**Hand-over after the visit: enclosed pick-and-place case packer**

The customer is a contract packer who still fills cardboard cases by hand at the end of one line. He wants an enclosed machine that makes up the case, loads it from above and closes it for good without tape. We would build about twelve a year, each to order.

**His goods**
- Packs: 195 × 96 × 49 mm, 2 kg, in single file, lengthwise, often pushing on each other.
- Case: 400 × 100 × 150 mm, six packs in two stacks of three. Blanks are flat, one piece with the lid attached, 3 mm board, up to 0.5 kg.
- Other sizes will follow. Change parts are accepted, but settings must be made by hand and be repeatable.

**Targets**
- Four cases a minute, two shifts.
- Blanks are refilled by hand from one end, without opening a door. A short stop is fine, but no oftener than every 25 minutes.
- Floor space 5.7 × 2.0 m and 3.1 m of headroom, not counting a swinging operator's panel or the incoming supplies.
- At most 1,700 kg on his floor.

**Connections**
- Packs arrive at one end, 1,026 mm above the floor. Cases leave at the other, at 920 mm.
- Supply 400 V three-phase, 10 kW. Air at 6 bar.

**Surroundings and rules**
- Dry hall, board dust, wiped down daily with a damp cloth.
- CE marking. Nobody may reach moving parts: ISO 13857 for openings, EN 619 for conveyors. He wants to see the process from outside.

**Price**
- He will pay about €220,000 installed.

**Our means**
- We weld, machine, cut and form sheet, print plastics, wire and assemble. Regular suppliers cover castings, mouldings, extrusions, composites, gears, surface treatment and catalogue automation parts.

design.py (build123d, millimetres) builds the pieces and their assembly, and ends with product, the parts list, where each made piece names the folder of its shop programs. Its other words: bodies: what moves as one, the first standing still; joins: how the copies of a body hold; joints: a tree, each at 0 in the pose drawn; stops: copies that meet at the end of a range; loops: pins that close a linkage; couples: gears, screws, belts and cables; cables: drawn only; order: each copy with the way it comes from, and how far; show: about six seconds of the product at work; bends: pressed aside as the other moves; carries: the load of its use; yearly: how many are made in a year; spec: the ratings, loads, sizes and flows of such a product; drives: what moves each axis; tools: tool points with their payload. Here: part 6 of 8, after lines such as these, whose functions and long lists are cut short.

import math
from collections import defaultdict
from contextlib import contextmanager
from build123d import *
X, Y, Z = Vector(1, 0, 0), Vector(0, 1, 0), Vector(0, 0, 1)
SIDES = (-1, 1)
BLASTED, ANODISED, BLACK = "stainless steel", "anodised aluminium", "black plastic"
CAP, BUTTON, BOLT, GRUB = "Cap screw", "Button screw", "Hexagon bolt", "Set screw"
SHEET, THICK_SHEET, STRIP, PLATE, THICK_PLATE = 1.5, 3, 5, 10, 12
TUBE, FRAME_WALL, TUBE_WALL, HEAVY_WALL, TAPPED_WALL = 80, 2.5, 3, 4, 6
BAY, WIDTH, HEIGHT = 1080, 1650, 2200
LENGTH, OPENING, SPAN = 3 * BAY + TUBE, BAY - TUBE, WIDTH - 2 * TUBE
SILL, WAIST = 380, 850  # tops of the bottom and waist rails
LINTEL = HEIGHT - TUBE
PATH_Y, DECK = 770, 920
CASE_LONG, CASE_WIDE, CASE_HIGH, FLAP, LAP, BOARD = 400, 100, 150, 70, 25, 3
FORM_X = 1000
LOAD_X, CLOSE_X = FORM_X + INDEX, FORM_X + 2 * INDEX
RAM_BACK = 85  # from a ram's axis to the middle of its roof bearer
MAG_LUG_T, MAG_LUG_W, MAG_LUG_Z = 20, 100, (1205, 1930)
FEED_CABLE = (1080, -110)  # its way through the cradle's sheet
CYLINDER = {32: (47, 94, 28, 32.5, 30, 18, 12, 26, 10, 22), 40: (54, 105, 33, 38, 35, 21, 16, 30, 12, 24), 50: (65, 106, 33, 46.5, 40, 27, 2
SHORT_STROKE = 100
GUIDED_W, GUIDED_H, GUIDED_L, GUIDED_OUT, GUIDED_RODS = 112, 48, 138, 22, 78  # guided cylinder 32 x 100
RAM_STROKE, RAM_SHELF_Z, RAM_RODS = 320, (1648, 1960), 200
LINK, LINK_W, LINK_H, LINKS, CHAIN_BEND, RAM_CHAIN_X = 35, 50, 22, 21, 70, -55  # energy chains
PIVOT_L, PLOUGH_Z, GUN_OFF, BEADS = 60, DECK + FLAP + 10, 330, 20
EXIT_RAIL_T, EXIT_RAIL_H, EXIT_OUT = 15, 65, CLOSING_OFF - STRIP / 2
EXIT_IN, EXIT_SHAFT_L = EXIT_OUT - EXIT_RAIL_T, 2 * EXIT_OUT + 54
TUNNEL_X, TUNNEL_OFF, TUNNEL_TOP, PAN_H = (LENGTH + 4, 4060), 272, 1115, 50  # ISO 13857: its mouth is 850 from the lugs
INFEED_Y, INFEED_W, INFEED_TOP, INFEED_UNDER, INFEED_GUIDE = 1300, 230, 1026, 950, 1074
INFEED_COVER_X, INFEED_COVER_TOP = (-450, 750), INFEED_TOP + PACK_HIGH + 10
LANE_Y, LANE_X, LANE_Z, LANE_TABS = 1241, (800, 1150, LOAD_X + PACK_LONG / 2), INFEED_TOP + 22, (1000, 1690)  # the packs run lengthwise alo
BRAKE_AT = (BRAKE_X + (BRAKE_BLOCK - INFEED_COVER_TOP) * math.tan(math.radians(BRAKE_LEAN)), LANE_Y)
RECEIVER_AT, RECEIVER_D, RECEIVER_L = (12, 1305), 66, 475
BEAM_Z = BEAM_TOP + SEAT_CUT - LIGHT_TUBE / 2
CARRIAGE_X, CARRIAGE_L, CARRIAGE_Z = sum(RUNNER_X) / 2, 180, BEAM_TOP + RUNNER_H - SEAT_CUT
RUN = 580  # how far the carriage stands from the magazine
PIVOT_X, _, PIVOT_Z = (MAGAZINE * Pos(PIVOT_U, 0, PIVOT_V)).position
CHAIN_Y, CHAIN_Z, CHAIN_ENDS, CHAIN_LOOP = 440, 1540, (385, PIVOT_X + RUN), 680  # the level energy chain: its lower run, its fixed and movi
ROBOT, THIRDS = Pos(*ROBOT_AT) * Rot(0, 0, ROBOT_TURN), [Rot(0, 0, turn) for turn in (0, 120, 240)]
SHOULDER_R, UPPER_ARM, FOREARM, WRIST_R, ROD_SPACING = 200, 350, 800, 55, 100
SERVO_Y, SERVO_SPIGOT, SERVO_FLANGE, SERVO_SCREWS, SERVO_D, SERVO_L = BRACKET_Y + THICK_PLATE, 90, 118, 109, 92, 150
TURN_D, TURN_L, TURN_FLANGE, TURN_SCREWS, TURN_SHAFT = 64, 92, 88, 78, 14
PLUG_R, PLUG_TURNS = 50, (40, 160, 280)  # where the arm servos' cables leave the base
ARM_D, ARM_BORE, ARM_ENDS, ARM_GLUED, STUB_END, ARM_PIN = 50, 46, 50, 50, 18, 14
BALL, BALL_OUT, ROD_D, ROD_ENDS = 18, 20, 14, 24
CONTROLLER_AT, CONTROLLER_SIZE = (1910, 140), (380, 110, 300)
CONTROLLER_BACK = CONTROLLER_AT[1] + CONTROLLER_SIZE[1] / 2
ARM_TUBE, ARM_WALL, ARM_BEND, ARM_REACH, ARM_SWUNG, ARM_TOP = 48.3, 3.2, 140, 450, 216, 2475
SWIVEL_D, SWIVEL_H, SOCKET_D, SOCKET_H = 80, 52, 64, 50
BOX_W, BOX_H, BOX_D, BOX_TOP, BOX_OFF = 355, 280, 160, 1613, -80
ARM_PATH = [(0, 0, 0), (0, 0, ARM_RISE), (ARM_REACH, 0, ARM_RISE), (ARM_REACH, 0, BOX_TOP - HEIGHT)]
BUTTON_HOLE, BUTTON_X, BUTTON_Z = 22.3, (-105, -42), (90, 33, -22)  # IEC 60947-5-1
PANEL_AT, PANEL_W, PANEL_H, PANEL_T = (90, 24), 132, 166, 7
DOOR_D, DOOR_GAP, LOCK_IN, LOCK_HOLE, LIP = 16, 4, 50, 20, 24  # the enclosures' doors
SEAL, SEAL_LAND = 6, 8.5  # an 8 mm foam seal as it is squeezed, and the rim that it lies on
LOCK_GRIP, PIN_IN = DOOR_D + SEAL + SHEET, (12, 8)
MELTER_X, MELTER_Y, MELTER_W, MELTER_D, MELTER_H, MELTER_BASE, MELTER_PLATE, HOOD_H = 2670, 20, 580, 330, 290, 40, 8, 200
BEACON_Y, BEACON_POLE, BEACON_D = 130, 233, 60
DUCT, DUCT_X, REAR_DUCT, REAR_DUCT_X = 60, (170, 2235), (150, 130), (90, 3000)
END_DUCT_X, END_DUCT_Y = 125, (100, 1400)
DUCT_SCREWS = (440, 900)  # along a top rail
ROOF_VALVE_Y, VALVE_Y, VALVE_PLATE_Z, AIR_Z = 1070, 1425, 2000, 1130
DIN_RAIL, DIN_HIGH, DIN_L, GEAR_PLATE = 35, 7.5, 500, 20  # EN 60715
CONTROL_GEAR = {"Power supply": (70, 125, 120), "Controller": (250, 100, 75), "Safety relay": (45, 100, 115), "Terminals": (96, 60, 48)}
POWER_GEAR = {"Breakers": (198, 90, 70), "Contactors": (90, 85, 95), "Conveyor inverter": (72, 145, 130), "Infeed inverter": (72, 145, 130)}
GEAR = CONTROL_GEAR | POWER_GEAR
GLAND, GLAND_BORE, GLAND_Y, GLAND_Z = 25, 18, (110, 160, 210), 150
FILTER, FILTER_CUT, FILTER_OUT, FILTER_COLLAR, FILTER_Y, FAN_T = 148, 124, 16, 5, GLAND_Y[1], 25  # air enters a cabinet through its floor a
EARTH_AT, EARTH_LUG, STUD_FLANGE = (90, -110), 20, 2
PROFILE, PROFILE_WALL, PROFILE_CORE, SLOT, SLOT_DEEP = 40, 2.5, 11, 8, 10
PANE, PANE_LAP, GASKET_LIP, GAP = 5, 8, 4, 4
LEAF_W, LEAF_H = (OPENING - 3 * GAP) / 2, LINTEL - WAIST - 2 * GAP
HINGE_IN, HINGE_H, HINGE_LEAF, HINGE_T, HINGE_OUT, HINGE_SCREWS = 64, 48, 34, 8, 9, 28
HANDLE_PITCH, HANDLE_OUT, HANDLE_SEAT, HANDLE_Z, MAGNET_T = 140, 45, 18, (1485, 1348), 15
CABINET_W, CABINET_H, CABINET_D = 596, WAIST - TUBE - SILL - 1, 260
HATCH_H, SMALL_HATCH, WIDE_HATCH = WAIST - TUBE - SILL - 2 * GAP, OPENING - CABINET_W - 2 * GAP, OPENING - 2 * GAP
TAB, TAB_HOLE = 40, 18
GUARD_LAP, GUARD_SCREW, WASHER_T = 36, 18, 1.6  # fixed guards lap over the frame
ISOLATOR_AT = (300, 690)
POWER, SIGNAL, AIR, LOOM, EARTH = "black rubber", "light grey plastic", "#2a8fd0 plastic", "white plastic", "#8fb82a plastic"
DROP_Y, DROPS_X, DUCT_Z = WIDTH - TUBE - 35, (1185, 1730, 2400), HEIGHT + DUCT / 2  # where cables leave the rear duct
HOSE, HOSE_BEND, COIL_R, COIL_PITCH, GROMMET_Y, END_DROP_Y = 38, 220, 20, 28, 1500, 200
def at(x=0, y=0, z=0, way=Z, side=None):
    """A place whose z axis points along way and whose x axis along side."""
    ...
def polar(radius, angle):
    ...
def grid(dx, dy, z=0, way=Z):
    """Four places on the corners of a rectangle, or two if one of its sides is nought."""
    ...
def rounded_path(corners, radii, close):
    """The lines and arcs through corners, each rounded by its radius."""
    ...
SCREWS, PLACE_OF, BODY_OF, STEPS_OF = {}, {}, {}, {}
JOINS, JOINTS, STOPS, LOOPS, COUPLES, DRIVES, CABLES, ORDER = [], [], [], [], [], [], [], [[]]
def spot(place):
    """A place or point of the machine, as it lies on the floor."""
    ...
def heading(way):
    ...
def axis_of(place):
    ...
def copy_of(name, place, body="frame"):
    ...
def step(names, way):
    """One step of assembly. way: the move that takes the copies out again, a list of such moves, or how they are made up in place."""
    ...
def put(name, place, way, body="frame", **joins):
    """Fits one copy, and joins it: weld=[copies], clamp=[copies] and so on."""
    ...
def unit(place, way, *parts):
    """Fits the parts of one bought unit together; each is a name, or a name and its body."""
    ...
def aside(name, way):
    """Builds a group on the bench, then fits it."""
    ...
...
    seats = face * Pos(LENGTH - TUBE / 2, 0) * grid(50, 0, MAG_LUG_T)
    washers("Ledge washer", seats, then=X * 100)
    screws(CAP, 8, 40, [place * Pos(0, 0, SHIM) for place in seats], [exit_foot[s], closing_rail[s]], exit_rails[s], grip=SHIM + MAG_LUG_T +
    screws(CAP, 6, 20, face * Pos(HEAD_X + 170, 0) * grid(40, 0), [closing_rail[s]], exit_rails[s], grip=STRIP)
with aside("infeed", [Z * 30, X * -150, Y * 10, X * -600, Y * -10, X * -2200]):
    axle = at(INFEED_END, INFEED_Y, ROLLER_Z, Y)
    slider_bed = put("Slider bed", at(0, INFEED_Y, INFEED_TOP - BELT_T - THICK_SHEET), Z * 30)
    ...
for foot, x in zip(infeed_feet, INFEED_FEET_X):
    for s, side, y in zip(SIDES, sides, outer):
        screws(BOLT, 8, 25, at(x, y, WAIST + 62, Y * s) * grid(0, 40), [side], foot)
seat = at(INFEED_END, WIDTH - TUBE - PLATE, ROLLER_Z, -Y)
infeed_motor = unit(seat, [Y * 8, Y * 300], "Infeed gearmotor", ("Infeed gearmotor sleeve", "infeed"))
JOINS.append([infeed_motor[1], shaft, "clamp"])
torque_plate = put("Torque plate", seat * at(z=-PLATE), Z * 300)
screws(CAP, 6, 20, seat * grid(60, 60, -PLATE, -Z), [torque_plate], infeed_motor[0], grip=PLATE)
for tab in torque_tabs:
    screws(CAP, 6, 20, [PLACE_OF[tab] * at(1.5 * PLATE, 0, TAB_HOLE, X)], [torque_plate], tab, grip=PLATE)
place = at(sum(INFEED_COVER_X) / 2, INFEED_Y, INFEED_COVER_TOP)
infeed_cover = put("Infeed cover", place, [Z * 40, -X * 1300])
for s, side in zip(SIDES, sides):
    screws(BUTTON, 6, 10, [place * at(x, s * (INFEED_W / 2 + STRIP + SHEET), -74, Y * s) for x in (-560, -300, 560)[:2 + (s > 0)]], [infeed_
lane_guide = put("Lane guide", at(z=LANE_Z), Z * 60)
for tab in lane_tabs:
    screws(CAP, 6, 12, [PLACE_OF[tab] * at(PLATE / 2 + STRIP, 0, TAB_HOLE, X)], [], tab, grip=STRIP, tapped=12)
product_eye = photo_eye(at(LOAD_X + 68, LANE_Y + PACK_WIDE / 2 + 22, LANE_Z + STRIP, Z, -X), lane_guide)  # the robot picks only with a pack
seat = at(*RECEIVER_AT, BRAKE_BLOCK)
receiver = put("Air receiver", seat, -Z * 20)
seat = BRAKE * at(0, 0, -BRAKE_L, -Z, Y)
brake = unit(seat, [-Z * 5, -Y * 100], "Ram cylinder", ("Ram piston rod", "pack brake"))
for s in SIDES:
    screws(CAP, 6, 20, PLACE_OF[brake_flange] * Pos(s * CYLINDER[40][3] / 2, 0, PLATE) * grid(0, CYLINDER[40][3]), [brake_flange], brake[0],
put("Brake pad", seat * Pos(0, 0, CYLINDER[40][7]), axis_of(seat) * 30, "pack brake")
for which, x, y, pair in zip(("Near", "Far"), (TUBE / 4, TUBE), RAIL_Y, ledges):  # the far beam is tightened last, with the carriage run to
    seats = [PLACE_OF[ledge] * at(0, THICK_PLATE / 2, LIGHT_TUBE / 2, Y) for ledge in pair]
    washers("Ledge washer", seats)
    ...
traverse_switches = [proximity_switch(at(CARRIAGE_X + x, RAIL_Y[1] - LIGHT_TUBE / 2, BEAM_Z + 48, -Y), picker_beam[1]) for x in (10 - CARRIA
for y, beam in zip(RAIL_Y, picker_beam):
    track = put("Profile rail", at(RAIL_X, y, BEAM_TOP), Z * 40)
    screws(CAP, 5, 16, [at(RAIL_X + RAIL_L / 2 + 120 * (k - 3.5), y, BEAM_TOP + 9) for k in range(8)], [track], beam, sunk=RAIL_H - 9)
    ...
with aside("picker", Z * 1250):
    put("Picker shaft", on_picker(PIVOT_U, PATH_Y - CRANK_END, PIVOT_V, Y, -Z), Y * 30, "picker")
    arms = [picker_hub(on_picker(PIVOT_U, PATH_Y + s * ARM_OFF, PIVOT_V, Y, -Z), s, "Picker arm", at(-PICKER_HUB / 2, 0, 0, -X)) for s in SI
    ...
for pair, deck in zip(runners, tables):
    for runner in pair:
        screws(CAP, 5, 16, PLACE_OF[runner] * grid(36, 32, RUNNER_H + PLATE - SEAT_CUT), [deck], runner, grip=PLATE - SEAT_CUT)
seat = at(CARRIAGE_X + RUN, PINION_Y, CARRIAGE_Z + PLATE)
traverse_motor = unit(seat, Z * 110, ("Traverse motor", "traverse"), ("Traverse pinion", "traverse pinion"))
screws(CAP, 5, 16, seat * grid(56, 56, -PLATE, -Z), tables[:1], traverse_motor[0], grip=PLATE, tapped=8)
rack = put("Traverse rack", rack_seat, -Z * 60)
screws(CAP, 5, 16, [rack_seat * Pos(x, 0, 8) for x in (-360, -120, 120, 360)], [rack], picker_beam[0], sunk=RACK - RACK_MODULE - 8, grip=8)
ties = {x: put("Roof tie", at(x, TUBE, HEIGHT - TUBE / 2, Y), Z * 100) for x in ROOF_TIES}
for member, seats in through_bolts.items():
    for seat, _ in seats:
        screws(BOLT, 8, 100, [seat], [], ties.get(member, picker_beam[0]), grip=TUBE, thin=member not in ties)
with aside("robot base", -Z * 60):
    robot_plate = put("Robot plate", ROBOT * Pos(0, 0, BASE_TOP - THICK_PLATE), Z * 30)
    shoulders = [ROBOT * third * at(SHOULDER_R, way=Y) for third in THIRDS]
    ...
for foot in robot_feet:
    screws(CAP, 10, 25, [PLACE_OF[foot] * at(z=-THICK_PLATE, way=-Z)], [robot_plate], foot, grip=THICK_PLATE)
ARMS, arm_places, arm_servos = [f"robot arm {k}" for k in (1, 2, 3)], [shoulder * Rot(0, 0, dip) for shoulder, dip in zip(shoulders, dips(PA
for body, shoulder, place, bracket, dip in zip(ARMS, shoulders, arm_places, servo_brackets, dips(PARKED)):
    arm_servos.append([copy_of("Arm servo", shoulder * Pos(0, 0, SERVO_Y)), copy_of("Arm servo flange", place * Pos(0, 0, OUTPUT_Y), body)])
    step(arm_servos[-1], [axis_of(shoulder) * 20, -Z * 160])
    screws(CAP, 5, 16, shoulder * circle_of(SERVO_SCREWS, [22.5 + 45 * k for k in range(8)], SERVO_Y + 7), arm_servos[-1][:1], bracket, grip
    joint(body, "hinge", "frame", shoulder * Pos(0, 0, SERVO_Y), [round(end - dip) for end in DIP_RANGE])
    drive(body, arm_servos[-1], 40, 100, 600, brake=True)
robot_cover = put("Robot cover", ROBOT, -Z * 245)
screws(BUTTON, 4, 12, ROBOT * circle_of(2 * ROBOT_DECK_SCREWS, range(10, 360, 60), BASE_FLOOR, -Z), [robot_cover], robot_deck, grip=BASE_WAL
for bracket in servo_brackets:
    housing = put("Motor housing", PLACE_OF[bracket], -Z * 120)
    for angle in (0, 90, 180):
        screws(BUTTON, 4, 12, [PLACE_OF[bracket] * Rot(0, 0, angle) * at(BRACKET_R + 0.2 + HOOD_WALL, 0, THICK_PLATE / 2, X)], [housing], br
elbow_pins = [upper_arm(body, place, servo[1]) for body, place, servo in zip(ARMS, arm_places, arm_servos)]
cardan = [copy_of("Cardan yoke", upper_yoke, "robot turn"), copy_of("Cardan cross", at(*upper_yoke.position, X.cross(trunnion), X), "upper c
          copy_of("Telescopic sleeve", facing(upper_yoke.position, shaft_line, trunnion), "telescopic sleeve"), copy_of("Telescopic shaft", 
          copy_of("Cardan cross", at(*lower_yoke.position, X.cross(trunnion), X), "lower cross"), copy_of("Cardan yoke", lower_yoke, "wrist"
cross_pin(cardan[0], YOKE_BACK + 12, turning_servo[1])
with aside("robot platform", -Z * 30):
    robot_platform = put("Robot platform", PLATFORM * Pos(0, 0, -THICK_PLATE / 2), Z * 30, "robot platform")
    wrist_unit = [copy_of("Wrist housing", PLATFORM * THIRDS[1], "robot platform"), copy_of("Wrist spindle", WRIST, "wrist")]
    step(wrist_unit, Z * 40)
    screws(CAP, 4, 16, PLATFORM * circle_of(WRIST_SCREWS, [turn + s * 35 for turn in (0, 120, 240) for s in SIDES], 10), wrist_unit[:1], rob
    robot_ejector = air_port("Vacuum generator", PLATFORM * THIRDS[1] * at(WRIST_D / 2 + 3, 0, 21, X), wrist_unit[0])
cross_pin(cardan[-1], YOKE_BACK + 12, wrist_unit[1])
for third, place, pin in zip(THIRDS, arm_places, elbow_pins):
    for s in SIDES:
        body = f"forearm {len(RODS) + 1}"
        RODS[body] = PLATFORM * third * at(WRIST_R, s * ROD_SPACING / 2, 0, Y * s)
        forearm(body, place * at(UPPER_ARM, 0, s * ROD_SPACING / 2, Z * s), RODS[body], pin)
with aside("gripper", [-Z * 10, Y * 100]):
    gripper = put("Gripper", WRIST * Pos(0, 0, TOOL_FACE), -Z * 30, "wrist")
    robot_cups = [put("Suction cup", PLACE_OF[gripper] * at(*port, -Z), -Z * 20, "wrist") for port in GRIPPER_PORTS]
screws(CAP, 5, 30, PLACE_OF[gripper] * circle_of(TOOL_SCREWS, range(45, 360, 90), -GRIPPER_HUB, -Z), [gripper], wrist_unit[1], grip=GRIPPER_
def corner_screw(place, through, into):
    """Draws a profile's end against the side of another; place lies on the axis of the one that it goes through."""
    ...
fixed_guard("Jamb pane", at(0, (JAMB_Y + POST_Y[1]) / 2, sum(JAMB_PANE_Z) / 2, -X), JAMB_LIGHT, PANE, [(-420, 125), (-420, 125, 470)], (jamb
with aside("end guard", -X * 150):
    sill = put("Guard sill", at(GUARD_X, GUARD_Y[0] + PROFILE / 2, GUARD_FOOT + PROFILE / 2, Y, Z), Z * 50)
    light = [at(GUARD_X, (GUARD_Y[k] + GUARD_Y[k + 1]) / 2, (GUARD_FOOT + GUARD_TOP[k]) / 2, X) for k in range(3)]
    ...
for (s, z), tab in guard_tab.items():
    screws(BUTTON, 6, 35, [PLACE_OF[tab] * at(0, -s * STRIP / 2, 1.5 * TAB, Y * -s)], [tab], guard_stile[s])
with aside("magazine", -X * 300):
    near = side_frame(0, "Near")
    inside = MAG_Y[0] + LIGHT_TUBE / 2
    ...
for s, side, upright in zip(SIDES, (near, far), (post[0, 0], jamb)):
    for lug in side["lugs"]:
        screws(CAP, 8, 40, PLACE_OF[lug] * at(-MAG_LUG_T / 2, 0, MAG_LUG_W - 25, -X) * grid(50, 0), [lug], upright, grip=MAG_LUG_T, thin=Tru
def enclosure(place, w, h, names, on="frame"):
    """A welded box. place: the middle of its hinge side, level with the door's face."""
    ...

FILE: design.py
def enclosure_mouth(door, place, w, h, name, walls):
    """Welds in the land for a door's seal, and its hinges."""
    out, on = -Plane(place).y_dir, BODY_OF[walls]
    land = put(name, place * at(w / 2, DOOR_D + SEAL, 0, Y), out * 30, on, weld=[walls])
    hinges = [unit(place * at(*PIN_IN, s * (h / 2 - 32) + 7), [Plane(place).x_dir * 10, out * 50], ("Concealed hinge", on), ("Concealed hinge eye", door)) for s in SIDES]
    JOINS.extend([fixed, walls, "weld"] for fixed, _ in hinges)
    return land, [eye for _, eye in hinges]

@contextmanager
def enclosure_lid(door, place, w, which, land, eyes):
    """Fits out an enclosure's door with its lock, and hangs it."""
    out, seat, lock = -Plane(place).y_dir, place * at(w - LOCK_IN, 0, 0, -Y), door + " lock"
    with aside(door, [Plane(place).x_dir * -12, out * 100]):
        lid = put(which + " door", place * at(w / 2, 0, 0, Y), out * 30, door)
        SEALS.append([put(which + " seal", PLACE_OF[lid], out * -30, door, glue=[lid]), land])
        housing, insert = unit(seat, out * 30, ("Lock housing", door), ("Lock insert", lock))
        put("Lock nut", seat * at(z=-SHEET, way=-Z), out * -30, door)
        cam = put("Lock cam", seat * at(z=-LOCK_GRIP), out * -30, lock)
        screws(BUTTON, 6, 10, [seat * at(z=-LOCK_GRIP - 3, way=-Z)], [cam], insert, grip=3)
        yield lid
    for eye in eyes:
        screws(BUTTON, 4, 12, [PLACE_OF[eye] * at(DOOR_GAP - PIN_IN[0], 1, -18.5, -X)], [lid], eye, grip=SHEET)
    joint(door, "hinge", BODY_OF[land], place * at(*PIN_IN, 0, -Z), (0, 95), after={lock: 90}, holds_by=[cam, land])
    joint(lock, "hinge", door, seat, (0, 90), holds_by=[insert, housing])


def earth_point(place, onto, wires=1):
    """A welded stud with a lug for each wire, and its lock nut."""
    out, body = axis_of(place) * 15, BODY_OF[onto]
    put("Earth stud", place, out, body, weld=[onto])
    lugs = [put("Earth lug", place * Pos(0, 0, STUD_FLANGE + k) * Rot(0, 0, 180 * k), out, body) for k in range(wires)]
    put("Earth nut", place * Pos(0, 0, STUD_FLANGE + wires), out, body)
    return lugs


def cabinet(which, place, gear, tabs):
    """A cabinet with its control gear on a top-hat rail, its glands and its filters, screwed to the sill. Gives its earth lugs: the supply's, and the door bond's two."""
    door, floor, up = which.lower() + " door", CABINET_D - SHEET - GEAR_PLATE, round(axis_of(place).Z)
    with aside(which.lower() + " cabinet", -Y * 300):
        walls, ends = enclosure(place, CABINET_W, CABINET_H, ("Cabinet wrap", *("Cabinet floor", "Cabinet roof")[::up]))
        plate = put("Gear plate", place * at(CABINET_W / 2, floor, 0, Y, Z), -Y * 300, weld=[walls])
        land, eyes = enclosure_mouth(door, place, CABINET_W, CABINET_H, "Cabinet frame", walls)
        seat = place * at(CABINET_W / 2, floor, 0, -Y)
        top_hat, x = put("Top-hat rail", seat, -Y * 300), 4 - DIN_L / 2
        screws(BUTTON, 4, 12, seat * grid(DIN_L - 40, 0, 1), [top_hat], plate, grip=1, thin=True)
        for name, (w, *_) in gear.items():
            GEAR_AT[name] = seat * Pos(x + w / 2, 0)
            put("Inverter" if name.endswith("inverter") else name, GEAR_AT[name], -Y * 300, snap=[top_hat])
            x += w + 8
        for port in [place * at(CABINET_W, y, s * GLAND_Z, X) for s in SIDES for y in GLAND_Y[::-1]]:
            hole(walls, port, GLAND + 0.4, SHEET)
            put("Cable gland", port, axis_of(port) * 30)
            put("Gland nut", port * at(z=-SHEET, way=-Z), axis_of(port) * -45)
        lugs = earth_point(place * at(EARTH_AT[0], floor, up * EARTH_AT[1], -Y), plate, 2)
        with enclosure_lid(door, place, CABINET_W, "Cabinet", land, eyes) as lid:
            lugs += earth_point(place * at(EARTH_AT[0], SHEET, up * EARTH_AT[1], Y, -X), lid)
    for tab in tabs:
        screws(CAP, 6, 20, [PLACE_OF[tab] * at(0, STRIP / 2, 1.5 * TAB, Y)], [tab], ends[::up][0], grip=STRIP, thin=True)
    put("Filter fan", place * at(CABINET_W / 2, FILTER_Y, -up * CABINET_H / 2, Z * -up), -Z * 120, snap=ends[::up][:1])
    put("Outlet filter", place * at(CABINET_W, FILTER_Y, 0, X), Plane(place).x_dir * 40, snap=[walls])
    return lugs


def swivel(place, fixed, turning, onto):
    parts = unit(place, Z * 50, ("Swivel base", fixed), ("Swivel socket", turning))
    JOINS.append([parts[0], onto, "weld"])
    return parts


def lock_socket(socket):
    for way in (X, -Y):
        screws(GRUB, 6, 8, [PLACE_OF[socket] * at(z=SWIVEL_H + SOCKET_H / 2, way=way) * at(z=ARM_TUBE / 2 + 8)], [], socket)


GEAR_AT, SEALS = {}, []
control_lugs = cabinet("Control", at(TUBE, 0, SILL + CABINET_H / 2), CONTROL_GEAR, cabinet_tabs[0])
power_lugs = cabinet("Power", at(3 * BAY, 0, SILL + CABINET_H / 2, -Z, -X), POWER_GEAR, cabinet_tabs[2])
frame_bond = earth_point(at(3 * BAY - 120, CABINET_D, SILL + 60, Y), "Cabinet wrap-2") + earth_point(at(3 * BAY, CABINET_D + 100, SILL - TUBE / 2, -X, Z), cross[3, SILL])

MAST = at(TUBE / 2, TUBE / 2, HEIGHT)
DROP = Pos((MAST * Pos(*polar(ARM_REACH, ARM_SWUNG), BOX_TOP - HEIGHT)).position)
PENDANT = DROP * at(BOX_OFF, -BOX_D / 2, 0, X, -Z)
DESK = DROP * at(BOX_OFF, -BOX_D / 2, -BOX_H / 2, -Y)
upper_swivel = swivel(MAST, "frame", "pendant arm", post_cap[0, 0])
grommet(post_cap[0, 0], MAST)
put("Pendant arm", MAST * Pos(0, 0, SWIVEL_H) * Rot(0, 0, ARM_SWUNG), Z * 60, "pendant arm")
lock_socket(upper_swivel[1])
joint("pendant arm", "hinge", "frame", MAST, (-20, 120), holds_by=upper_swivel)
with aside("pendant", -Z * 60):
    walls, _ = enclosure(PENDANT, BOX_H, BOX_W, ("Pendant wrap", "Pendant end", "Pendant end"), "pendant")
    doubler = put("Pendant doubler", DROP * Pos(BOX_OFF, 0, -SHEET - STRIP), [-Z * 60, -Y * 200], "pendant", weld=[walls])
    land, eyes = enclosure_mouth("pendant door", PENDANT, BOX_H, BOX_W, "Pendant frame", walls)
    lower_swivel = swivel(DROP, "pendant", "pendant arm", walls)
    hole(walls, DROP, 30, THICK_SHEET)
    grommet(doubler, DROP * at(z=-SHEET - STRIP, way=-Z))
    joint("pendant", "hinge", "pendant arm", DROP, (-150, 150), holds_by=lower_swivel)
    with enclosure_lid("pendant door", PENDANT, BOX_H, "Pendant", land, eyes) as lid:
        seats = [DESK * Pos(x, z) for z in BUTTON_Z for x in BUTTON_X]
        keys = {"start": "Green", "jog": "White", "stop": "Red", "reset": "Blue", "glue": "White", "emergency stop": None}
        for seat, (key, colour) in zip(seats, keys.items()):
            names = ("Button bezel", colour + " button") if colour else ("Stop button body", "Stop button head")
            bezel, head = unit(seat, -Y * 30, *zip(names, ("pendant door", key + " button")))
            put("Contact block", seat, Y * 30, "pendant door", clamp=[bezel])
            joint(key + " button", "slide", "pendant door", seat * at(way=-Z), (0, 4), **({} if colour else {"holds_by": [bezel, head]}))
        panel = put("Operator panel", DESK * Pos(*PANEL_AT), -Y * 60, "pendant door")
        screws(CAP, 3, 5, DESK * Pos(*PANEL_AT) * grid(PANEL_W - 14, PANEL_H - 14, -SHEET, -Z), [lid], panel, grip=SHEET)
lock_socket(lower_swivel[1])


# ---------------------------------------------------------------- Layout: roof, air and glue supply

def mount(place, names, onto, screw, pattern, sunk=0, **more):
    """Screws a bought unit down; pattern: where the screws' heads bear."""
    parts = unit(place, axis_of(place) * 60, *names)
    screws(CAP, *screw, place * pattern, parts[:1], onto, sunk, **more)
    return parts


def duct(name, place, fixings, outlets=(), thin=True):
    trough = put(name, place, Z * 50)
    for x, y, onto in fixings:
        screws(BUTTON, 4, 12, [at(x, y, HEIGHT + 1)], [trough], onto, grip=1, thin=thin)
    for x, y, ring in outlets:
        grommet(trough, at(x, y, HEIGHT, -Z), ring)
    put(name + " lid", place, Z * 30, clamp=[trough])  # it snaps over the trough's beads


robot_controller = put("Robot controller", at(*CONTROLLER_AT, SILL), -Y * 250)
for tab in controller_tabs:
    screws(CAP, 6, 20, [PLACE_OF[tab] * at(0, STRIP / 2, 1.5 * TAB, Y)], [tab], robot_controller, grip=STRIP)
mount(at(28, 0, MAG_LUG_Z[0], -Y), ["Reset box"], post[0, 0], (4, 16), Pos(18, 0) * grid(0, 46, 11), 34)
mount(at(TUBE / 2, BEACON_Y, HEIGHT), ["Beacon " + part for part in ("pole", "base", "lens")], cross[0, HEIGHT], (4, 16), grid(44, 0, 5), grip=5, thin=True)
mount(at(MELTER_X, MELTER_Y, HEIGHT + MELTER_PLATE), ["Melter " + part for part in ("base", "casing", "front cover")], melter_plate, (6, 12), [Pos(x, y, STRIP) for x in (-15, MELTER_W + 34) for y in (170, 225)])
mount(at(-STRIP, VALVE_Y + 265, VALVE_PLATE_Z, -X, -Y), ["Junction box"], valve_plate, (5, 16), Pos(190, 25) * grid(110, 0, 10), 105)
mount(at(-STRIP, VALVE_Y + 185, VALVE_PLATE_Z + 140, -X, -Y), ["Valve bank"], valve_plate, (5, 16), Pos(92.5, 85) * grid(161, 0, 10), 105)
for x in (-190, -110):
    mount(PLACE_OF[roof_plate] * Pos(x, 290, PLATE), ["Ram valve"], roof_plate, (4, 16), Pos(0, -18) * grid(0, 50, 10), 20)
duct("Front duct", at(DUCT_X[0], POST_Y[0], HEIGHT, X), [(bay * BAY + TUBE + x, POST_Y[0], rail[bay, 0, HEIGHT]) for bay in range(2) for x in DUCT_SCREWS])
duct("Rear duct", at(REAR_DUCT_X[0], WIDTH - REAR_DUCT[0] / 2, HEIGHT, X), [((bay + 1) * BAY - x, POST_Y[1], rail[bay, 1, HEIGHT]) for bay in range(3) for x in DUCT_SCREWS], [(x, DROP_Y, "Large grommet") for x in DROPS_X])
duct("End duct", at(END_DUCT_X, END_DUCT_Y[1], HEIGHT, -Y), [(END_DUCT_X, PLACE_OF[bracket].position.Y, bracket) for bracket in duct_brackets], [(END_DUCT_X, END_DROP_Y, "Grommet")], thin=False)


# ---------------------------------------------------------------- Layout: hatches, doors and fixed guards

def framed(place, w, h, names, t, body="frame"):
    """Two stiles and two rails screwed up round a gasketed infill. place: its middle, with x across, z up and y into the machine."""
    first, second, lower, upper, sheet, rubber = names
    across, up = Plane(place).x_dir, axis_of(place)
    put(sheet, place * at(0, t / 2, 0, -Y), Z * 50, body)
    put(rubber, place * at(way=-Y), "wound", body)  # pushed on round the edge
    rails = [put(name, place * at(s * (w / 2 - PROFILE), 0, s * (h - PROFILE) / 2, X * -s, Z * -s), up * s * 50, body) for s, name in zip(SIDES, (lower, upper))]
    stiles = []
    for s, name in zip(SIDES, (first, second)):
        stiles.append(put(name, place * at(s * (w - PROFILE) / 2, 0, s * h / 2, Z * -s, X * -s), across * s * 50, body))
        for end, bar in zip(SIDES, rails):
            corner_screw(place * at(s * (w - PROFILE) / 2, 0, end * (h - PROFILE) / 2, X * s), stiles[-1], bar)
    return stiles, rails


for k, (x, w, size) in enumerate(HATCHES):
    place = at(x, PROFILE / 2, (SILL + WAIST - TUBE) / 2)
    with aside(f"hatch {k + 1}", -Y * 100):
        stiles, rails = framed(place, w, HATCH_H, ["Hatch stile"] * 2 + [f"{size} hatch {part}" for part in ("rail", "rail", "sheet", "gasket")], SHEET)
    for s, bar in zip(SIDES, rails):
        screws(BUTTON, 6, 35, [place * at(0, PROFILE / 2 + STRIP, s * (HATCH_H - PROFILE) / 2, Y)], [hatch_tab[k, s]], bar, then=Z * (-75 - 175 * s))


def door_pair(number, bay, head_rail, posts, openings):
    """Two doors with their switches, which they shut against. bay: on the floor under the opening's middle, with y into the machine."""
    out = -Plane(bay).y_dir
    for right, s in enumerate(SIDES):
        door, catch = f"door {number + right}", s * (PROFILE + GAP / 2 + 50)
        switch = put("Door switch", bay * at(catch, PROFILE + MAGNET_T, LINTEL), [-Z * 20, out * 120])
        screws(CAP, 6, 20, PLACE_OF[switch] * Pos(0, 12.5) * grid(30, 0, -6, -Z), [switch], head_rail, sunk=32, grip=6, thin=True)
        place = bay * at(s * (LEAF_W + GAP) / 2, PROFILE / 2, DOOR_Z, Z * -s, X * -s)
        with aside(door, out * 100):
            stiles, rails = framed(place, LEAF_W, LEAF_H, ["Hinge stile", ("Left", "Right")[right] + " handle stile", "Door rail", "Door rail", "Door pane", "Door gasket"], PANE, door)
            grip = bay * at(s * (PROFILE + GAP) / 2, 0, HANDLE_Z[right], -Y, Z)
            handle = put("Bow handle", grip, out * 50, door)
            screws(CAP, 6, 40, grip * grid(HANDLE_PITCH, 0, HANDLE_SEAT), [handle], stiles[1], sunk=HANDLE_OUT - HANDLE_SEAT)
            seat = bay * at(catch, PROFILE, LINTEL - GAP - PROFILE / 2, Y)
            magnet = put("Door magnet", seat, out * -30, door)
            screws(CAP, 5, 30, seat * grid(28, 0, MAGNET_T - 5.5), [magnet], rails[1 - right], sunk=5.5)
        for end in SIDES:
            pin = bay * at(s * (OPENING - GAP) / 2, -HINGE_OUT, DOOR_Z + end * (LEAF_H / 2 - HINGE_IN), Z * -s, X * -s)
            leaves = unit(pin, out * 50, "Hinge frame leaf", ("Hinge door leaf", door))
            for side, leaf, into, length in zip(SIDES, leaves, (posts[right], stiles[0]), (25, 35)):
                screws(BUTTON, 6, length, pin * at(side * (PROFILE + GAP) / 2, HINGE_OUT - HINGE_T, 0, -Y) * grid(0, HINGE_SCREWS), [leaf], into, grip=HINGE_T, thin=side < 0)
        joint(door, "hinge", "frame", pin * at(way=-Z), (0, openings[right]), holds_by=[magnet, switch])  # the switch is its magnetic catch


for k, ((place, _), tabs) in enumerate(zip(FIXED_LEAVES, leaf_tabs)):
    with aside(f"fixed leaf {k + 1}", Y * 100):
        stiles, _ = framed(place, LEAF_W, LEAF_H, ["Fixed stile"] * 2 + ["Door rail", "Door rail", "Door pane", "Door gasket"], PANE)
    for (x, s), tab in tabs.items():
        screws(BUTTON, 6, 35, [PLACE_OF[tab] * at(0, -STRIP / 2, 1.5 * TAB, -Y)], [tab], stiles[x > 0], then=Z * (425 - 490 * s) - Y * 100)
for bay in range(3):
    door_pair(2 * bay + 1, at(bay * BAY + TUBE + OPENING / 2), rail[bay, 0, HEIGHT], (post[bay, 0], post[bay + 1, 0]), (163 if bay else 131, 163))
door_pair(7, at(LENGTH / 2, WIDTH, side=-X), rail[1, 1, HEIGHT], (post[2, 1], post[1, 1]), (163, 163))  # behind the robot

for place, tabs in zip(EXIT_PANES, pane_tabs):
    pane, seats = put("Exit pane", place, X * 50), [PLACE_OF[tab] * at(PLATE / 2 + PANE, 0, TAB_HOLE, X) for tab in tabs]
    washers("Pane washer", seats)
    for seat, tab in zip(seats, tabs):
        screws(BUTTON, 6, 25, [seat * Pos(0, 0, WASHER_T)], [pane], tab, grip=PANE + WASHER_T)


def stop_box(name, place, onto):
    box, head = copy_of("Stop box", place), copy_of("Stop button head", place * Pos(0, 0, 43), name)
    step([box, head], axis_of(place) * 60)
    screws(CAP, 4, 16, [place * Pos(s * 26, s * 26, 4) for s in SIDES], [box], onto, sunk=49, grip=4, thin=True)
    joint(name, "slide", "frame", place * at(z=50, way=-Z), (0, 4), holds_by=[box, head])
    return box

SHEET_SCREWS, LOW_Z = [(-160, 160)] * 2, (SILL + WAIST - TUBE) / 2
for bay in range(3):
    fixed_guard("Rear sheet", at(bay * BAY + TUBE + OPENING / 2, WIDTH, LOW_Z, Y), OPENING, SHEET, SHEET_SCREWS, (post[bay, 1], post[bay + 1, 1]))
exit_sheet = fixed_guard("Exit sheet", at(LENGTH, WIDTH / 2, LOW_Z, X), SPAN, SHEET, SHEET_SCREWS, (post[3, 0], post[3, 1]))
fixed_guard("Exit skirt", at(LENGTH, WIDTH / 2, WAIST, X), SPAN, SHEET, [(40, 460)] * 2, (post[3, 0], post[3, 1]))
mount(at(TUBE / 2, WIDTH, AIR_Z, Y, -X), ["Air service unit"], post[0, 1], (6, 20), grid(54, 0, 5), 57, grip=5, thin=True)
seat = at(LENGTH + SHEET, *ISOLATOR_AT, X)
grommet(exit_sheet, seat * Pos(90, 0))
isolator = mount(seat, ["Isolator", ("Isolator handle", "main switch")], exit_sheet, (4, 16), grid(80, 120, 4), 81, grip=4, thin=True)
joint("main switch", "hinge", "frame", seat * Pos(0, 0, 80), (0, 90), holds_by=isolator)

place = at(sum(TUNNEL_X) / 2, PATH_Y, WAIST)
pan = put("Tunnel pan", place * Pos(0, 0, -SHEET), -Z * 60)
for s in SIDES:
    screws(BUTTON, 6, 10, place * Pos(-20, s * (EXIT_IN + EXIT_RAIL_T / 2)) * grid(560, 0, -SHEET, -Z), [pan], exit_rails[s], grip=SHEET)
hood = put("Tunnel hood", place, Z * 100)
for s in SIDES:
    screws(BUTTON, 4, 12, place * at(-100, s * (TUNNEL_OFF + SHEET), 32, Y * s) * grid(440, 0), [hood], pan, grip=SHEET, thin=True)
exit_stop = stop_box("exit stop button", at(TUNNEL_X[1] - 150, PATH_Y - TUNNEL_OFF + 70, TUNNEL_TOP + SHEET, Z, -X), hood)
infeed_stop = stop_box("infeed stop button", at(INFEED_COVER_X[0] - 55, INFEED_Y + INFEED_W / 2 + STRIP, INFEED_UNDER + 36, Y), sides[1])


# ---------------------------------------------------------------- Layout: cables, air lines and glue hoses

def point(copy, x=0, y=0, z=0):
    """A point of a copy in the machine's frame, with the body that carries it."""
    return (*(PLACE_OF[copy] * Pos(x, y, z)).position, BODY_OF[copy])


def body_of(corner):
    return corner[3] if len(corner) > 3 else "frame"


def route(radius, *corners):
    """The points and directions of a run through corners (x, y, z) or (x, y, z, body), bent at each to that radius."""
    line = [Vector(*corner[:3]) for corner in corners]
    ways = [(b - a).normalized() for a, b in zip(line, line[1:])]
    stations = [(corners[0], ways[0])]
    for corner, p, a, b in zip(corners[1:], line[1:], ways, ways[1:]):
        back = radius * math.tan(math.radians(a.get_angle(b)) / 2)
        stations += [((*(p - a * back), body_of(corner)), a), ((*(p + b * back), body_of(corner)), b)] * (back > 0.1)
    return stations + [(corners[-1], ways[-1])]


def lay(d, finish, *stations):
    CABLES.append({"d": d, "finish": finish, "through": [[body_of(p), spot(p[:3]), heading(Vector(way).normalized())] for p, way in stations]})


def cable(d, finish, *corners):
    lay(d, finish, *route(4 * d, *corners))


def link(a, b, row):
    """The wires between two neighbours on a top-hat rail."""
    (x0, _, z), (x1, _, _), y = GEAR_AT[a].position, GEAR_AT[b].position, GLAND_Y[2] + 14
    x0, x1, crest = x0 + math.copysign(10, x1 - x0), x1 - math.copysign(10, x1 - x0), z + row * 110
    cable(5, POWER, (x0, y, z + row * GEAR[a][1] / 2), (x0, y, crest), (x1, y, crest), (x1, y, z + row * GEAR[b][1] / 2))


def coil(x, y, top, turns, body):
    """A coiled air line that hangs from top."""
    return [((x + polar(COIL_R, a)[0], y + polar(COIL_R, a)[1], top - COIL_PITCH * a / 360, body), (*polar(COIL_R, a + 90), -COIL_PITCH / math.tau)) for a in range(0, 360 * turns + 1, 90)]


def from_cabinet(device, row, gland, out):
    """From a device's lower or upper terminals through a gland, and so far out from the cabinet's side."""
    x, _, z = GEAR_AT[device].position
    wall, s = (TUBE + CABINET_W, 1) if device in CONTROL_GEAR else (3 * BAY - CABINET_W, -1)
    y, level = GLAND_Y[gland], z + row * GLAND_Z
    return [(x, GLAND_Y[2], z + row * GEAR[device][1] / 2), (x, GLAND_Y[2], level), (wall - s * 35, y, level), (wall + s * out, y, level)]


def rear_drop(valve, drop, lane=0):
    """From a valve along the rear duct to one of the holes in its floor."""
    y, z = VALVE_Y + 173 - 23 * valve, HEIGHT + 112
    return [(-95, y, VALVE_PLATE_Z + 242), (-95, y, z), (60, DROP_Y + 90 - 16 * valve, z), (DROPS_X[drop] + lane, DROP_Y, z - 40)]


def front_run(valve, lane):
    """From a valve through the end duct and the front duct."""
    y, z = VALVE_Y + 173 - 23 * valve, HEIGHT + 108
    return [(-95, y, VALVE_PLATE_Z + 242), (-95, y, z), (30, y + 20, z - 20), (END_DUCT_X + lane, END_DUCT_Y[1] + 45, DUCT_Z), (END_DUCT_X + lane, POST_Y[0] + lane, DUCT_Z), (DUCT_X[1] + 160 - 2 * lane, POST_Y[0] + lane, DUCT_Z)]


def ports(copy, size, stroke, lead=35):
    """The ways into a cylinder's rear and front ports."""
    side, bare, cap, *_ = CYLINDER[size]
    return [[point(copy, 0, side / 2 + 20 + out, z) for out in (lead, 0)] for z in (cap / 2 - bare - stroke, -cap / 2)]


def guided_ports(copy):
    return [[point(copy, GUIDED_W / 2 + 16 + out, 0, z) for out in (45, 0)] for z in (15 - GUIDED_L, -15)]


def loom(ends, *corners):
    """A cylinder's two tubes in one sleeve, which part at its last corner."""
    cable(12, LOOM, *corners)
    for end in ends:
        cable(6, AIR, corners[-1], *end)


def manifold(y):
    """A port on the valve bank's supply gallery, and the way up from it."""
    return [(-73, y, VALVE_PLATE_Z + 248), (-73, y, 2340)]


def lug_end(lug, lead=20):
    return [point(lug, EARTH_LUG + out, 0, 3) for out in (0, lead)]


LOW, UNDER, OVER = SILL + CABINET_H / 2 - GLAND_Z, SILL + CABINET_H / 2 + GLAND_Z, LINTEL - 15

# Power
for gear in (CONTROL_GEAR, POWER_GEAR):
    for k, (a, b) in enumerate(zip(gear, list(gear)[1:])):
        link(a, b, (-1) ** k)
mains = [point(isolator[0], 0, -92, 40), (LENGTH + 42, ISOLATOR_AT[0], 8), (LENGTH - 50, ISOLATOR_AT[0] - 60, 8)]
switched = [*from_cabinet("Breakers", -1, 0, 110), (2534, ISOLATOR_AT[0] + 90, LOW), (3100, ISOLATOR_AT[0] + 90, LOW), point(isolator[0], 90, 0, -150), point(isolator[0], 90, 0, 60), point(isolator[0], 50, 0, 60)]
on_floor = [((3170, 80, 8), (-0.5, -1, 0)), ((2900, -240, 8), (-1, -0.4, 0)), ((2500, -230, 8), (-1, 0.4, 0)),
            ((2120, -40, 8), (-1, 1, 0)), ((1800, 510, 8), (-0.6, 1, 0)), ((1400, 1400, 8), (-0.3, 1, 0))]
between_cabinets = from_cabinet("Breakers", -1, 2, 1000) + from_cabinet("Power supply", -1, 0, 500)[::-1]
lay(16, POWER, *route(64, *mains), *on_floor)
lay(13, POWER, *route(39, *switched))
lay(12, POWER, *route(48, *from_cabinet("Breakers", -1, 2, 10)), *route(48, *between_cabinets[2:])[1:])
for k, device in enumerate(("Power supply", "Breakers")):  # the fans' leads
    (x, _, z), y, (fan_x, _, fan_z, _) = GEAR_AT[device].position, GLAND_Y[2] - 14, point(f"Filter fan-{k + 1}", -FILTER_CUT / 2, 0, -20)
    cable(6, POWER, (x, y, z - GEAR[device][1] / 2), (x, y, fan_z), (fan_x, y, fan_z))
cable(13, POWER, *from_cabinet("Conveyor inverter", 1, 0, 130), (2514, 230, 950), (2514, 230, 1720), point("Main gearmotor-1", -190, 90, 170), point("Main gearmotor-1", -190, 90, 108))
cable(10, POWER, *from_cabinet("Infeed inverter", 1, 1, 200), (2200, 260, SILL + 6), (2200, 1500, SILL + 6), (1225, 1500, SILL + 6), (1225, 1520, 1190), point(infeed_motor[0], -130, 200, 40), point(infeed_motor[0], -130, 130, 40))
cable(12, POWER, *from_cabinet("Contactors", 1, 1, 260), (2260, CONTROLLER_AT[1], 620), point(robot_controller, CONTROLLER_SIZE[0] / 2, 0, 620 - SILL))
cable(6, SIGNAL, *from_cabinet("Controller", 1, 1, 300), (1500, CONTROLLER_AT[1], 620), point(robot_controller, -CONTROLLER_SIZE[0] / 2, 0, 620 - SILL))
for k, place in enumerate(ROBOT * [*circle_of(2 * PLUG_R, PLUG_TURNS), Pos()]):  # the robot's servo cables
    (x, y, z), drop, high = place.position, 2 * BAY - 70 + 14 * k, LINTEL - 18
    plug = [point(arm_servos[k][0], -9, -63, SERVO_L - 67), (x, y, z + 63)] if k < len(ARMS) else [point(turning_servo[0], z=TURN_L)]
    cable(9, POWER, *plug, (x, y, high), (x, 1400 - 14 * k, high), (drop, DROP_Y, high - 25), (drop, DROP_Y, 480), (drop - 70, 400, 480), (drop - 70, CONTROLLER_BACK, 480))
cable(12, POWER, *from_cabinet("Breakers", -1, 1, 394), (2250, 90, 700), (2250, 90, 2060), (2560, 200, 2060), (2560, 330, HEIGHT + 55), point("Melter casing-1", 0, 310, 50))
cable(9, SIGNAL, *from_cabinet("Controller", -1, 1, 100), (776, 420, LOW), (200, 420, LOW), (200, 1080, LOW), tuple(on_magazine(710, *FEED_CABLE).position), tuple(on_magazine(380, *FEED_CABLE).position), point("Feed gearmotor-1", 110, 90, 40), point("Feed gearmotor-1", 110, 34, 24))

cable(9, SIGNAL, *from_cabinet("Controller", -1, 1, 130), (806, 400, SILL + 20), (1000, 1130, SILL + 20), (3190, 1130, SILL + 20), (3190, 1130, 892), (3190, PATH_Y + 243, 892), point(exit_motor[0], 150, -17, 35))

# Earth: the cores of the mains and link cables end on the gear plates; bonds lead on to each door, and from the power cabinet to the frame
lay(4, EARTH, *route(39, *lug_end(power_lugs[0]), *switched[2:]))
lay(4, EARTH, *route(48, *lug_end(power_lugs[0]), *between_cabinets[2:-2], *lug_end(control_lugs[0])[::-1]))
for _, bond, on_door in (control_lugs, power_lugs):
    cable(4, EARTH, *lug_end(bond), point(bond, 60, 0, 120), *lug_end(on_door, 30)[::-1])
cable(5, EARTH, *lug_end(frame_bond[0], 40), *lug_end(frame_bond[1], 70)[::-1])

# Safety circuit, pendant and sensors
switch_lead = lambda k, x: [point(f"Door switch-{k}", x, 25 + out, -15) for out in (0, 45)]
cable(9, SIGNAL, *from_cabinet("Safety relay", 1, 1, 492), (1168, 86, 900), (1168, 86, OVER - 90), (1130, 150, OVER - 20), (476, 150, OVER - 20), switch_lead(1, -12)[0])
for k in range(1, 8):  # the door switches in series
    across = [(2844, 300, OVER), (2380, 300, OVER), (2380, 1480, OVER), (1764, 1480, OVER)] * (k == 6)
    cable(6, SIGNAL, *switch_lead(k, 12), *across, *switch_lead(k + 1, -12)[::-1])
cable(5, SIGNAL, *from_cabinet("Safety relay", -1, 0, 500), *from_cabinet("Contactors", -1, 2, 1000)[::-1])  # their coils and mirror contacts
cable(5, SIGNAL, *from_cabinet("Safety relay", 1, 1, 260), (1500, CONTROLLER_AT[1], 580), point(robot_controller, -CONTROLLER_SIZE[0] / 2, 0, 580 - SILL))  # safe torque off, two channels on four cores
cable(5, SIGNAL, *from_cabinet("Safety relay", -1, 2, 150), (826, 400, SILL + 6), (3190, 400, SILL + 6), (3190, 400, 280), (LENGTH + 20, 400, 280), (LENGTH + 20, 480, TUNNEL_TOP + 24), point(exit_stop, 150, 0, 22), point(exit_stop, 50, 0, 22))
to_rear = [*from_cabinet("Safety relay", -1, 2, 90), (766, 1400, LOW), (300, 1500, 280), (110, WIDTH + 25, 280)]
cable(5, SIGNAL, *to_rear, (110, WIDTH + 25, 945), (-150, WIDTH + 25, 945), point(infeed_stop, 150, 0, 22), point(infeed_stop, 50, 0, 22))
cable(5, SIGNAL, *to_rear, (135, WIDTH + 10, AIR_Z - 60), (145, WIDTH + 10, AIR_Z + 100), point("Air service unit-1", -55, 100, 32), point("Air service unit-1", -55, 55, 32))  # the dump valve
cable(9, SIGNAL, *from_cabinet("Safety relay", -1, 2, 70), (746, 290, LOW), (95, 290, LOW), (95, 260, 1060), (-110, 250, 1106), point("Light curtain transceiver-1", 200, 80, -55), point("Light curtain transceiver-1", 0, 45, -60), point("Light curtain transceiver-1", 0, 45, 0))
cable(5, SIGNAL, point("Reset box-1", -10, -50, 24), point("Reset box-1", -10, -90, 24), (-60, -24, 1115), (-170, 40, 1115), point("Light curtain transceiver-1", 230, 90, -50), point("Light curtain transceiver-1", 0, 34, -60), point("Light curtain transceiver-1", 0, 34, 0))
arm_line = [point("Pendant arm-1", *corner) for corner in ARM_PATH]
up_the_post = [(746, 310, UNDER), (TUBE / 2, 310, UNDER), (TUBE / 2, TUBE / 2, UNDER), (TUBE / 2, TUBE / 2, LINTEL - 300)]
lay(8, SIGNAL, *route(32, *from_cabinet("Controller", 1, 0, 70), *up_the_post), *route(ARM_BEND, *arm_line), *route(30, point(lower_swivel[0], z=0), point(lower_swivel[0], z=-150), point(panel, -10, -34, -40)))
lay(5, SIGNAL, *route(32, *from_cabinet("Safety relay", 1, 0, 70), *up_the_post), *route(ARM_BEND, *arm_line),  # the stop button's two channels, on four cores
    *route(20, point(lower_swivel[0], z=0), point(lower_swivel[0], z=-90), point("Contact block-6", 0, 0, -110), point("Contact block-6", 0, 0, -52)))
for k in range(1, 6):
    for s in SIDES:
        cable(2.5, "blue plastic", point(f"Contact block-{k}", 0, 12 * s, -52), point(f"Contact block-{k}", 0, 12 * s, -64 - 3 * k), point(panel, -30, 56 - 16 * k + 4 * s, -64 - 3 * k), point(panel, -30, 56 - 16 * k + 4 * s, -40))
cable(5, SIGNAL, (TUBE / 2, BEACON_Y, HEIGHT + BEACON_POLE), (TUBE / 2, BEACON_Y, HEIGHT - 40), (TUBE / 2, GROMMET_Y, HEIGHT - 40), (TUBE / 2, GROMMET_Y, LINTEL - 40), (-STRIP, GROMMET_Y, LINTEL - 40))
box_top, white = VALVE_PLATE_Z + 135, HEIGHT + 80
cable(12, SIGNAL, *from_cabinet("Terminals", 1, 2, 200), (1120, 300, SILL + 7), (1120, 1400, SILL + 7), (DROPS_X[0] - 8, DROP_Y, SILL + 7), (DROPS_X[0] - 8, DROP_Y, white), (60, 1625, white), (-50, 1630, white), (-50, 1630, box_top))
cable(6, SIGNAL, (-100, 1660, box_top), (-100, 1660, box_top + 60), (-100, VALVE_Y + 183, box_top + 60))
cable(5, SIGNAL, (-70, 1670, box_top), (-70, 1670, white + 20), (60, 1638, white), (DROPS_X[1], DROP_Y + 15, white), (DROPS_X[1], DROP_Y + 15, 1200), point(product_eye, 0, -110, 70), point(product_eye, 0, -60, 6), point(product_eye, 0, -20, 6))
cable(5, SIGNAL, *from_cabinet("Terminals", 1, 2, 160), (LOAD_X + 25, 330, UNDER), point(case_eye, 0, -205, 6), point(case_eye, 0, -20, 6))
cable(5, SIGNAL, (-60, 1460, VALVE_PLATE_Z), (-60, 1460, 1950), (-180, 1440, 1950), (-160, 1440, 2060), (-160, PATH_Y + 70, 2060), (-235, PATH_Y + 51, 2062), point(stack_eye, 0, -40, 6), point(stack_eye, 0, -20, 6))

cable(5, SIGNAL, *from_cabinet("Terminals", 1, 2, 120), (796, 450, UNDER), (915, 450, 800), (915, 450, 825), (915, 560, 825), point(lug_switch, 0, -91, 15), point(lug_switch, 0, -70, 15))
for switch in traverse_switches:
    cable(5, SIGNAL, point(switch, 0, -70, 15), point(switch, 0, -110, 15), (125, 1530, BEAM_Z - 68), (125, 1530, LINTEL - 44), (60, GROMMET_Y + 3, LINTEL - 43), (-STRIP, GROMMET_Y + 3, LINTEL - 43))

# Air: both side presses hang on one valve. The leads of the reed and vacuum switches run in the looms, and are not drawn apart
cable(12, SIGNAL, (-430, 2200, 6), (-230, 2080, 6), (190, 1950, 6), (200, WIDTH + 110, 6), (200, WIDTH + 110, 900), point("Air service unit-1", -160, 0, 32), point("Air service unit-1", -80, 0, 32))
cable(12, AIR, point("Air service unit-1", 80, 0, 32), point("Air service unit-1", 160, 0, 32), (40, WIDTH + 32, 1700), (40, WIDTH + 32, 2340), *manifold(1440)[::-1])
loom(guided_ports("Guided cylinder-2"), *rear_drop(4, 2), (DROPS_X[2], DROP_Y, 1100), (2335, 1330, 1000))
loom(guided_ports("Guided cylinder-1"), *front_run(4, 14), (2367, 150, DUCT_Z), (2367, 150, 900), (2110, 150, 900), (2070, 260, 986))
loom(ports("Tucker cylinder-2", 32, SHORT_STROKE, 24), *rear_drop(1, 0, 10), (DROPS_X[0] + 10, DROP_Y, 892), (DROPS_X[0] - 12, 1450, 892))
loom(ports(brake[0], 40, RAM_STROKE, 26), *front_run(0, 0)[:2], (110, 1450, 2290), (110, 1440, 2050), (112, BRAKE_AT[1], 1800))
loom(ports("Tucker cylinder-1", 32, SHORT_STROKE), *front_run(6, 0), (2395, 165, DUCT_Z), (2395, 165, 870), (2250, 110, 870), (1400, 110, 870))
cable(8, AIR, *manifold(1506), (125, 1470, 2300), (125, 1455, 2050), point(receiver, 113, 0, 150), point(receiver, 113, 0, -35), point(receiver, RECEIVER_D / 2 + 16, 0, -35))
# The pack brake goes down on its regulator's air and lifts on the full pressure, which also holds its check valves open until the air is dumped
cable(8, AIR, point("Air service unit-1", 80, -55, 32), point("Air service unit-1", 190, -55, 32), (24, WIDTH + 32, 1700), (24, WIDTH + 32, 2340), *manifold(1598)[::-1])
cable(4, AIR, point(receiver, 113, 0, 20), *[point(brake[0], x, CYLINDER[40][0] / 2 + 10, -CYLINDER[40][2] / 2) for x in (RECEIVER_AT[1] - LANE_Y, 7)])
on_upper_arm = lambda along, over: (*(arm_places[1] * Pos(along, -over, -ARM_D / 2 - 4)).position, ARMS[1])
cable(6, AIR, *rear_drop(2, 0, -2), (DROPS_X[0] - 2, DROP_Y, 2100), *[tuple((shoulders[1] * Pos(125, -z, -70)).position) for z in (300, 150)], on_upper_arm(70, 0), on_upper_arm(UPPER_ARM - 90, 0),
      *[point("Forearm rod-3", -ROD_D / 2 - 4, 0, z) for z in (70, FOREARM - 200)], point(robot_ejector, z=85), point(robot_ejector, z=48))
cable(8, AIR, *manifold(1458), (50, 1480, 2330), *front_run(6, -14)[3:], (2560, 400, DUCT_Z), (3330, 400, DUCT_Z), point("Melter casing-1", MELTER_W + 80, 250, MELTER_BASE + 150), point("Melter casing-1", MELTER_W + 80, 52, MELTER_BASE + 150))
for k, (x, lane) in enumerate(((FORM_X, 900), (CLOSE_X, 1000))):
    valve, barrel = f"Ram valve-{k + 1}", f"Ram cylinder-{k + 1}"
    cable(10, AIR, *manifold(1490 - 16 * k), (300, 1470 - 15 * k, 2300), (700, 1470 - 15 * k, 2230), point(valve, -180, -40, 110), point(valve, 0, -18, 110), point(valve, 0, -18, 30))
    cable(8, AIR, point(valve, -8, -60, 15), point(valve, -8, -240, 15), (x - 90, lane, 2240), (x - 90, PATH_Y + 80, 2150), *ports(barrel, 40, RAM_STROKE, 33)[0])
    cable(8, AIR, point(valve, 8, -60, 15), point(valve, 8, -240, 15), (x - 75, lane + 12, 2240), (x - 55, PATH_Y + 80, 2150), (x - 55, PATH_Y + 80, 1760), *ports(barrel, 40, RAM_STROKE, 33)[1])
    cable(5, SIGNAL, (-110, 1622 + 14 * k, box_top), (-110, 1622 + 14 * k, 2345), (820, 1520 + 14 * k, 2335), point(valve, 0, 130, -60), point(valve, 0, 130, 15), point(valve, 0, 65, 15))
    for y in ((LINK_H - LINK_W) / 2, (LINK_W - LINK_H) / 2):
        top = point(f"Energy chain-{k + 1}", 0, y, LINKS * LINK)
        lay(LINK_H, BLACK, (top, Z), ((top[0] + CHAIN_BEND, top[1], top[2] + CHAIN_BEND), X), ((x + RAM_BACK, top[1], top[2]), -Z), ((x + RAM_BACK, top[1], HEIGHT), -Z))
upper_run = CHAIN_Z + 2 * CHAIN_BEND


def through_chain(y):
    """The way through the level energy chain, so far from its middle."""
    y += CHAIN_Y
    return [((CHAIN_ENDS[0], y, upper_run), X), ((CHAIN_LOOP, y, upper_run), X), ((CHAIN_LOOP + CHAIN_BEND, y, CHAIN_Z + CHAIN_BEND), -Z), ((CHAIN_LOOP, y, CHAIN_Z), -X), ((CHAIN_ENDS[1], y, CHAIN_Z, "traverse"), -X)]


def carried(*corners):
    return [(PIVOT_X + RUN + x, y, z, "traverse") for x, y, z in corners]


for y in ((LINK_H - LINK_W) / 2, (LINK_W - LINK_H) / 2):  # the chain's two side bands are drawn as cables
    lay(LINK_H, BLACK, *through_chain(y))
cable(12, LOOM, *front_run(7, 0)[:4], (END_DUCT_X, END_DROP_Y, DUCT_Z + 15), (END_DUCT_X, END_DROP_Y, 2050), (70, CHAIN_Y, 1900), (70, CHAIN_Y, upper_run), (CHAIN_ENDS[0], CHAIN_Y, upper_run))
lay(12, POWER, *through_chain(0))  # the loom goes on to the carriage in a black sleeve
cable(6, AIR, *front_run(5, 0)[:4])  # the vacuum generators' air joins the picker's loom
to_chain = [(1800, CONTROLLER_BACK, 620), (1800, 350, 620), (1600, 350, UNDER), (100, 350, UNDER), (100, 200, 900), (60, 200, 1100), (60, 200, upper_run - 20), (100, CHAIN_Y - 20, upper_run - 20), (CHAIN_ENDS[0] - 60, CHAIN_Y - 20, upper_run)]
lay(9, POWER, *route(36, *to_chain), *through_chain(-18), *route(30, *carried((-10, CHAIN_Y - 18, CHAIN_Z), (-55, CHAIN_Y - 18, CHAIN_Z), (-55, 300, 1620), (CARRIAGE_X - PIVOT_X, 300, 1620)), point(traverse_motor[0], 0, 50, 40)))
for k, port in enumerate(ports("Picker cylinder-1", 50, SHORT_STROKE, 30)):
    x, y = 170 - 45 * k, 320 - 45 * k
    lay(6, POWER, *route(20, *carried((0, CHAIN_Y - 8, CHAIN_Z), (-62, CHAIN_Y - 8, CHAIN_Z), (-62, y - 20, 1490), (x + COIL_R, y - 20, 1400), (x + COIL_R, y - 20, 1360))), *coil(PIVOT_X + RUN + x, y, 1330, 5, "traverse"), *route(20, *port))
for k, x in ((1, -70), (2, -25)):
    ejector, y = f"Vacuum generator-{k}", CHAIN_Y + 18 * k
    lay(6, POWER, *route(18, *carried((0, y - 20, CHAIN_Z), (-50, y - 20, CHAIN_Z), (x + COIL_R, y - 20, 1460))), *coil(PIVOT_X + RUN + x, y, 1430, 8, "traverse"), *route(24, point(ejector, -45, 0, 45 + 100 * k), point(ejector, z=90), point(ejector, z=48)))

def glue_hose(outlet, gun, inlet, leads, *corners):
    """A heated hose from the melter to an inlet on the gun's back or end. leads: how far its first corner lies behind the melter, and its last before the inlet.
    The gun's heater, sensor, solenoid and earth leads run inside it, and leave it at its last bend."""
    before = Vector(inlet) + Vector(inlet).normalized() * leads[1]
    start = [point("Melter casing-1", outlet, MELTER_D + out, MELTER_BASE + 45) for out in (0, leads[0])]
    line = [Vector(*corner[:3]) for corner in (*start, *corners, point(gun, before.X, before.Y, 22), point(gun, *inlet, 22))]
    stations, way = [], line[-1] - line[-2]
    for edge in rounded_path(line, [0, *[HOSE_BEND] * (len(line) - 2), 0], False).order_edges():
        steps = math.ceil(2 * edge.length / HOSE_BEND) if edge.geom_type == GeomType.CIRCLE else 1
        stations += [(tuple(edge.position_at(k / steps)), edge.tangent_at(k / steps)) for k in range(steps)]
    if BODY_OF[gun] != "frame":  # its last bend rides with the gun
        stations = [((*p, BODY_OF[gun]) if (Vector(p) - line[-1]).length < 2 * HOSE_BEND else p, along) for p, along in stations]
    lay(HOSE, POWER, *stations, (point(gun, *inlet, 22), way))
    lay(7, POWER, *stations[:-2], (point(gun, *inlet, 41), way))


BACK, GUN_END = (0, 35), (BEADS / 2 + 20, 0)
glue_hose(60, tray_guns[1], GUN_END, (235, 520), (1145, 550, HEIGHT + 25), (1150, 545, 1550), (1060, 190, 1115), (800, 275, 845), (885, 380, 505))
glue_hose(110, tray_guns[-1], GUN_END, (275, 115), (1145, 615, HEIGHT + 20), (1085, 530, 1425), (1260, 350, 1265))
glue_hose(160, guns[0], (CASE_LONG / 2 - 15, 0), (255, 210), (2585, 575, 2050), (1665, 295, 2080))
glue_hose(210, guns[1], BACK, (155, 240), (2770, 650, 1995), (1520, 190, 2055), (1855, 325, 1465), (2110, 565, 1355), (2120, 1355, 1505))
glue_hose(260, guns[-1], BACK, (250, 155), (2810, 605, 1975), (2510, 165, 1710), (3075, 165, 1240), (2440, 75, 1045))


if __name__ == "__main__":
    assembly = Compound(children=[
        *copies("Corner post", make_corner_post()),  # Corner post
        *copies("Foot plate", make_foot_plate()),  # Foot plate
        *copies("Pendant cap", make_pendant_cap()),  # Pendant cap
        *copies("Rear corner post", make_rear_corner_post()),  # Rear corner post
        *copies("Post cap", make_post_cap()),  # Post cap
        *copies("Cross member", make_cross_member()),  # Cross member
        *copies("Head cross member", make_head_cross_member()),  # Head cross member
        *copies("Long rail", make_long_rail()),  # Long rail
        *copies("Front tie rail", make_front_tie_rail()),  # Front tie rail
        *copies("Beam post", make_beam_post()),  # Beam post
        *copies("Rear tie rail", make_rear_tie_rail()),  # Rear tie rail
        *copies("Rear post", make_rear_post()),  # Rear post
        *copies("Door head rail", make_door_head_rail()),  # Door head rail
        *copies("Door post", make_door_post()),  # Door post
        *copies("Rear door post", make_rear_door_post()),  # Rear door post
        *copies("Exit post", make_exit_post()),  # Exit post
        *copies("Rear exit post", make_rear_exit_post()),  # Rear exit post
        *copies("Jamb", make_jamb()),  # Jamb
        *copies("Jamb tie", make_jamb_tie()),  # Jamb tie
        *copies("Foot nut", make_foot_nut()),  # Foot nut
        *copies("Levelling foot", make_levelling_foot()),  # Levelling foot
        *copies("Bed beam", make_bed_beam()),  # Bed beam
        *copies("Tail beam", make_tail_beam()),  # Tail beam
        *copies("Tapped block", make_tapped_block()),  # Tapped block
        *copies("Track bearer", make_track_bearer()),  # Track bearer
        *copies("Deck rail", make_deck_rail()),  # Deck rail
        *copies("Mounting lug", make_mounting_lug()),  # Mounting lug
        *copies("Frame stub", make_frame_stub()),  # Frame stub
        *copies("Station table", make_station_table()),  # Station table
        *copies("Rail spacer", make_rail_spacer()),  # Rail spacer
        *copies("Press pedestal", make_press_pedestal()),  # Press pedestal
        *copies("Plough post", make_plough_post()),  # Plough post
        *copies("Forming post", make_forming_post()),  # Forming post
        *copies("Forming rib", make_forming_rib()),  # Forming rib
        *copies("Flap guide base", make_flap_guide_base()),  # Flap guide base
        *copies("Near flap lug", make_near_flap_lug()),  # Near flap lug
        *copies("Far flap lug", make_far_flap_lug()),  # Far flap lug
        *copies("Bridge column", make_bridge_column()),  # Bridge column
        *copies("Motor shelf", make_motor_shelf()),  # Motor shelf
        *copies("Rider plate", make_rider_plate()),  # Rider plate
        *copies("Sheet tab", make_sheet_tab()),  # Sheet tab
        *copies("Infeed foot", make_infeed_foot()),  # Infeed foot
        *copies("Brake block", make_brake_block()),  # Brake block
        *copies("Brake hanger", make_brake_hanger()),  # Brake hanger
        *copies("Brake flange", make_brake_flange()),  # Brake flange
        *copies("Beam ledge", make_beam_ledge()),  # Beam ledge
        *copies("Ram column", make_ram_column()),  # Ram column
        *copies("Lower ram shelf", make_lower_ram_shelf()),  # Lower ram shelf
        *copies("Upper ram shelf", make_upper_ram_shelf()),  # Upper ram shelf
        *copies("Roof valve plate", make_roof_valve_plate()),  # Roof valve plate
        *copies("Melter bearer", make_melter_bearer()),  # Melter bearer
        *copies("Melter plate", make_melter_plate()),  # Melter plate
        *copies("Valve plate", make_valve_plate()),  # Valve plate
        *copies("Hatch tab", make_hatch_tab()),  # Hatch tab
        *copies("Duct bracket", make_duct_bracket()),  # Duct bracket
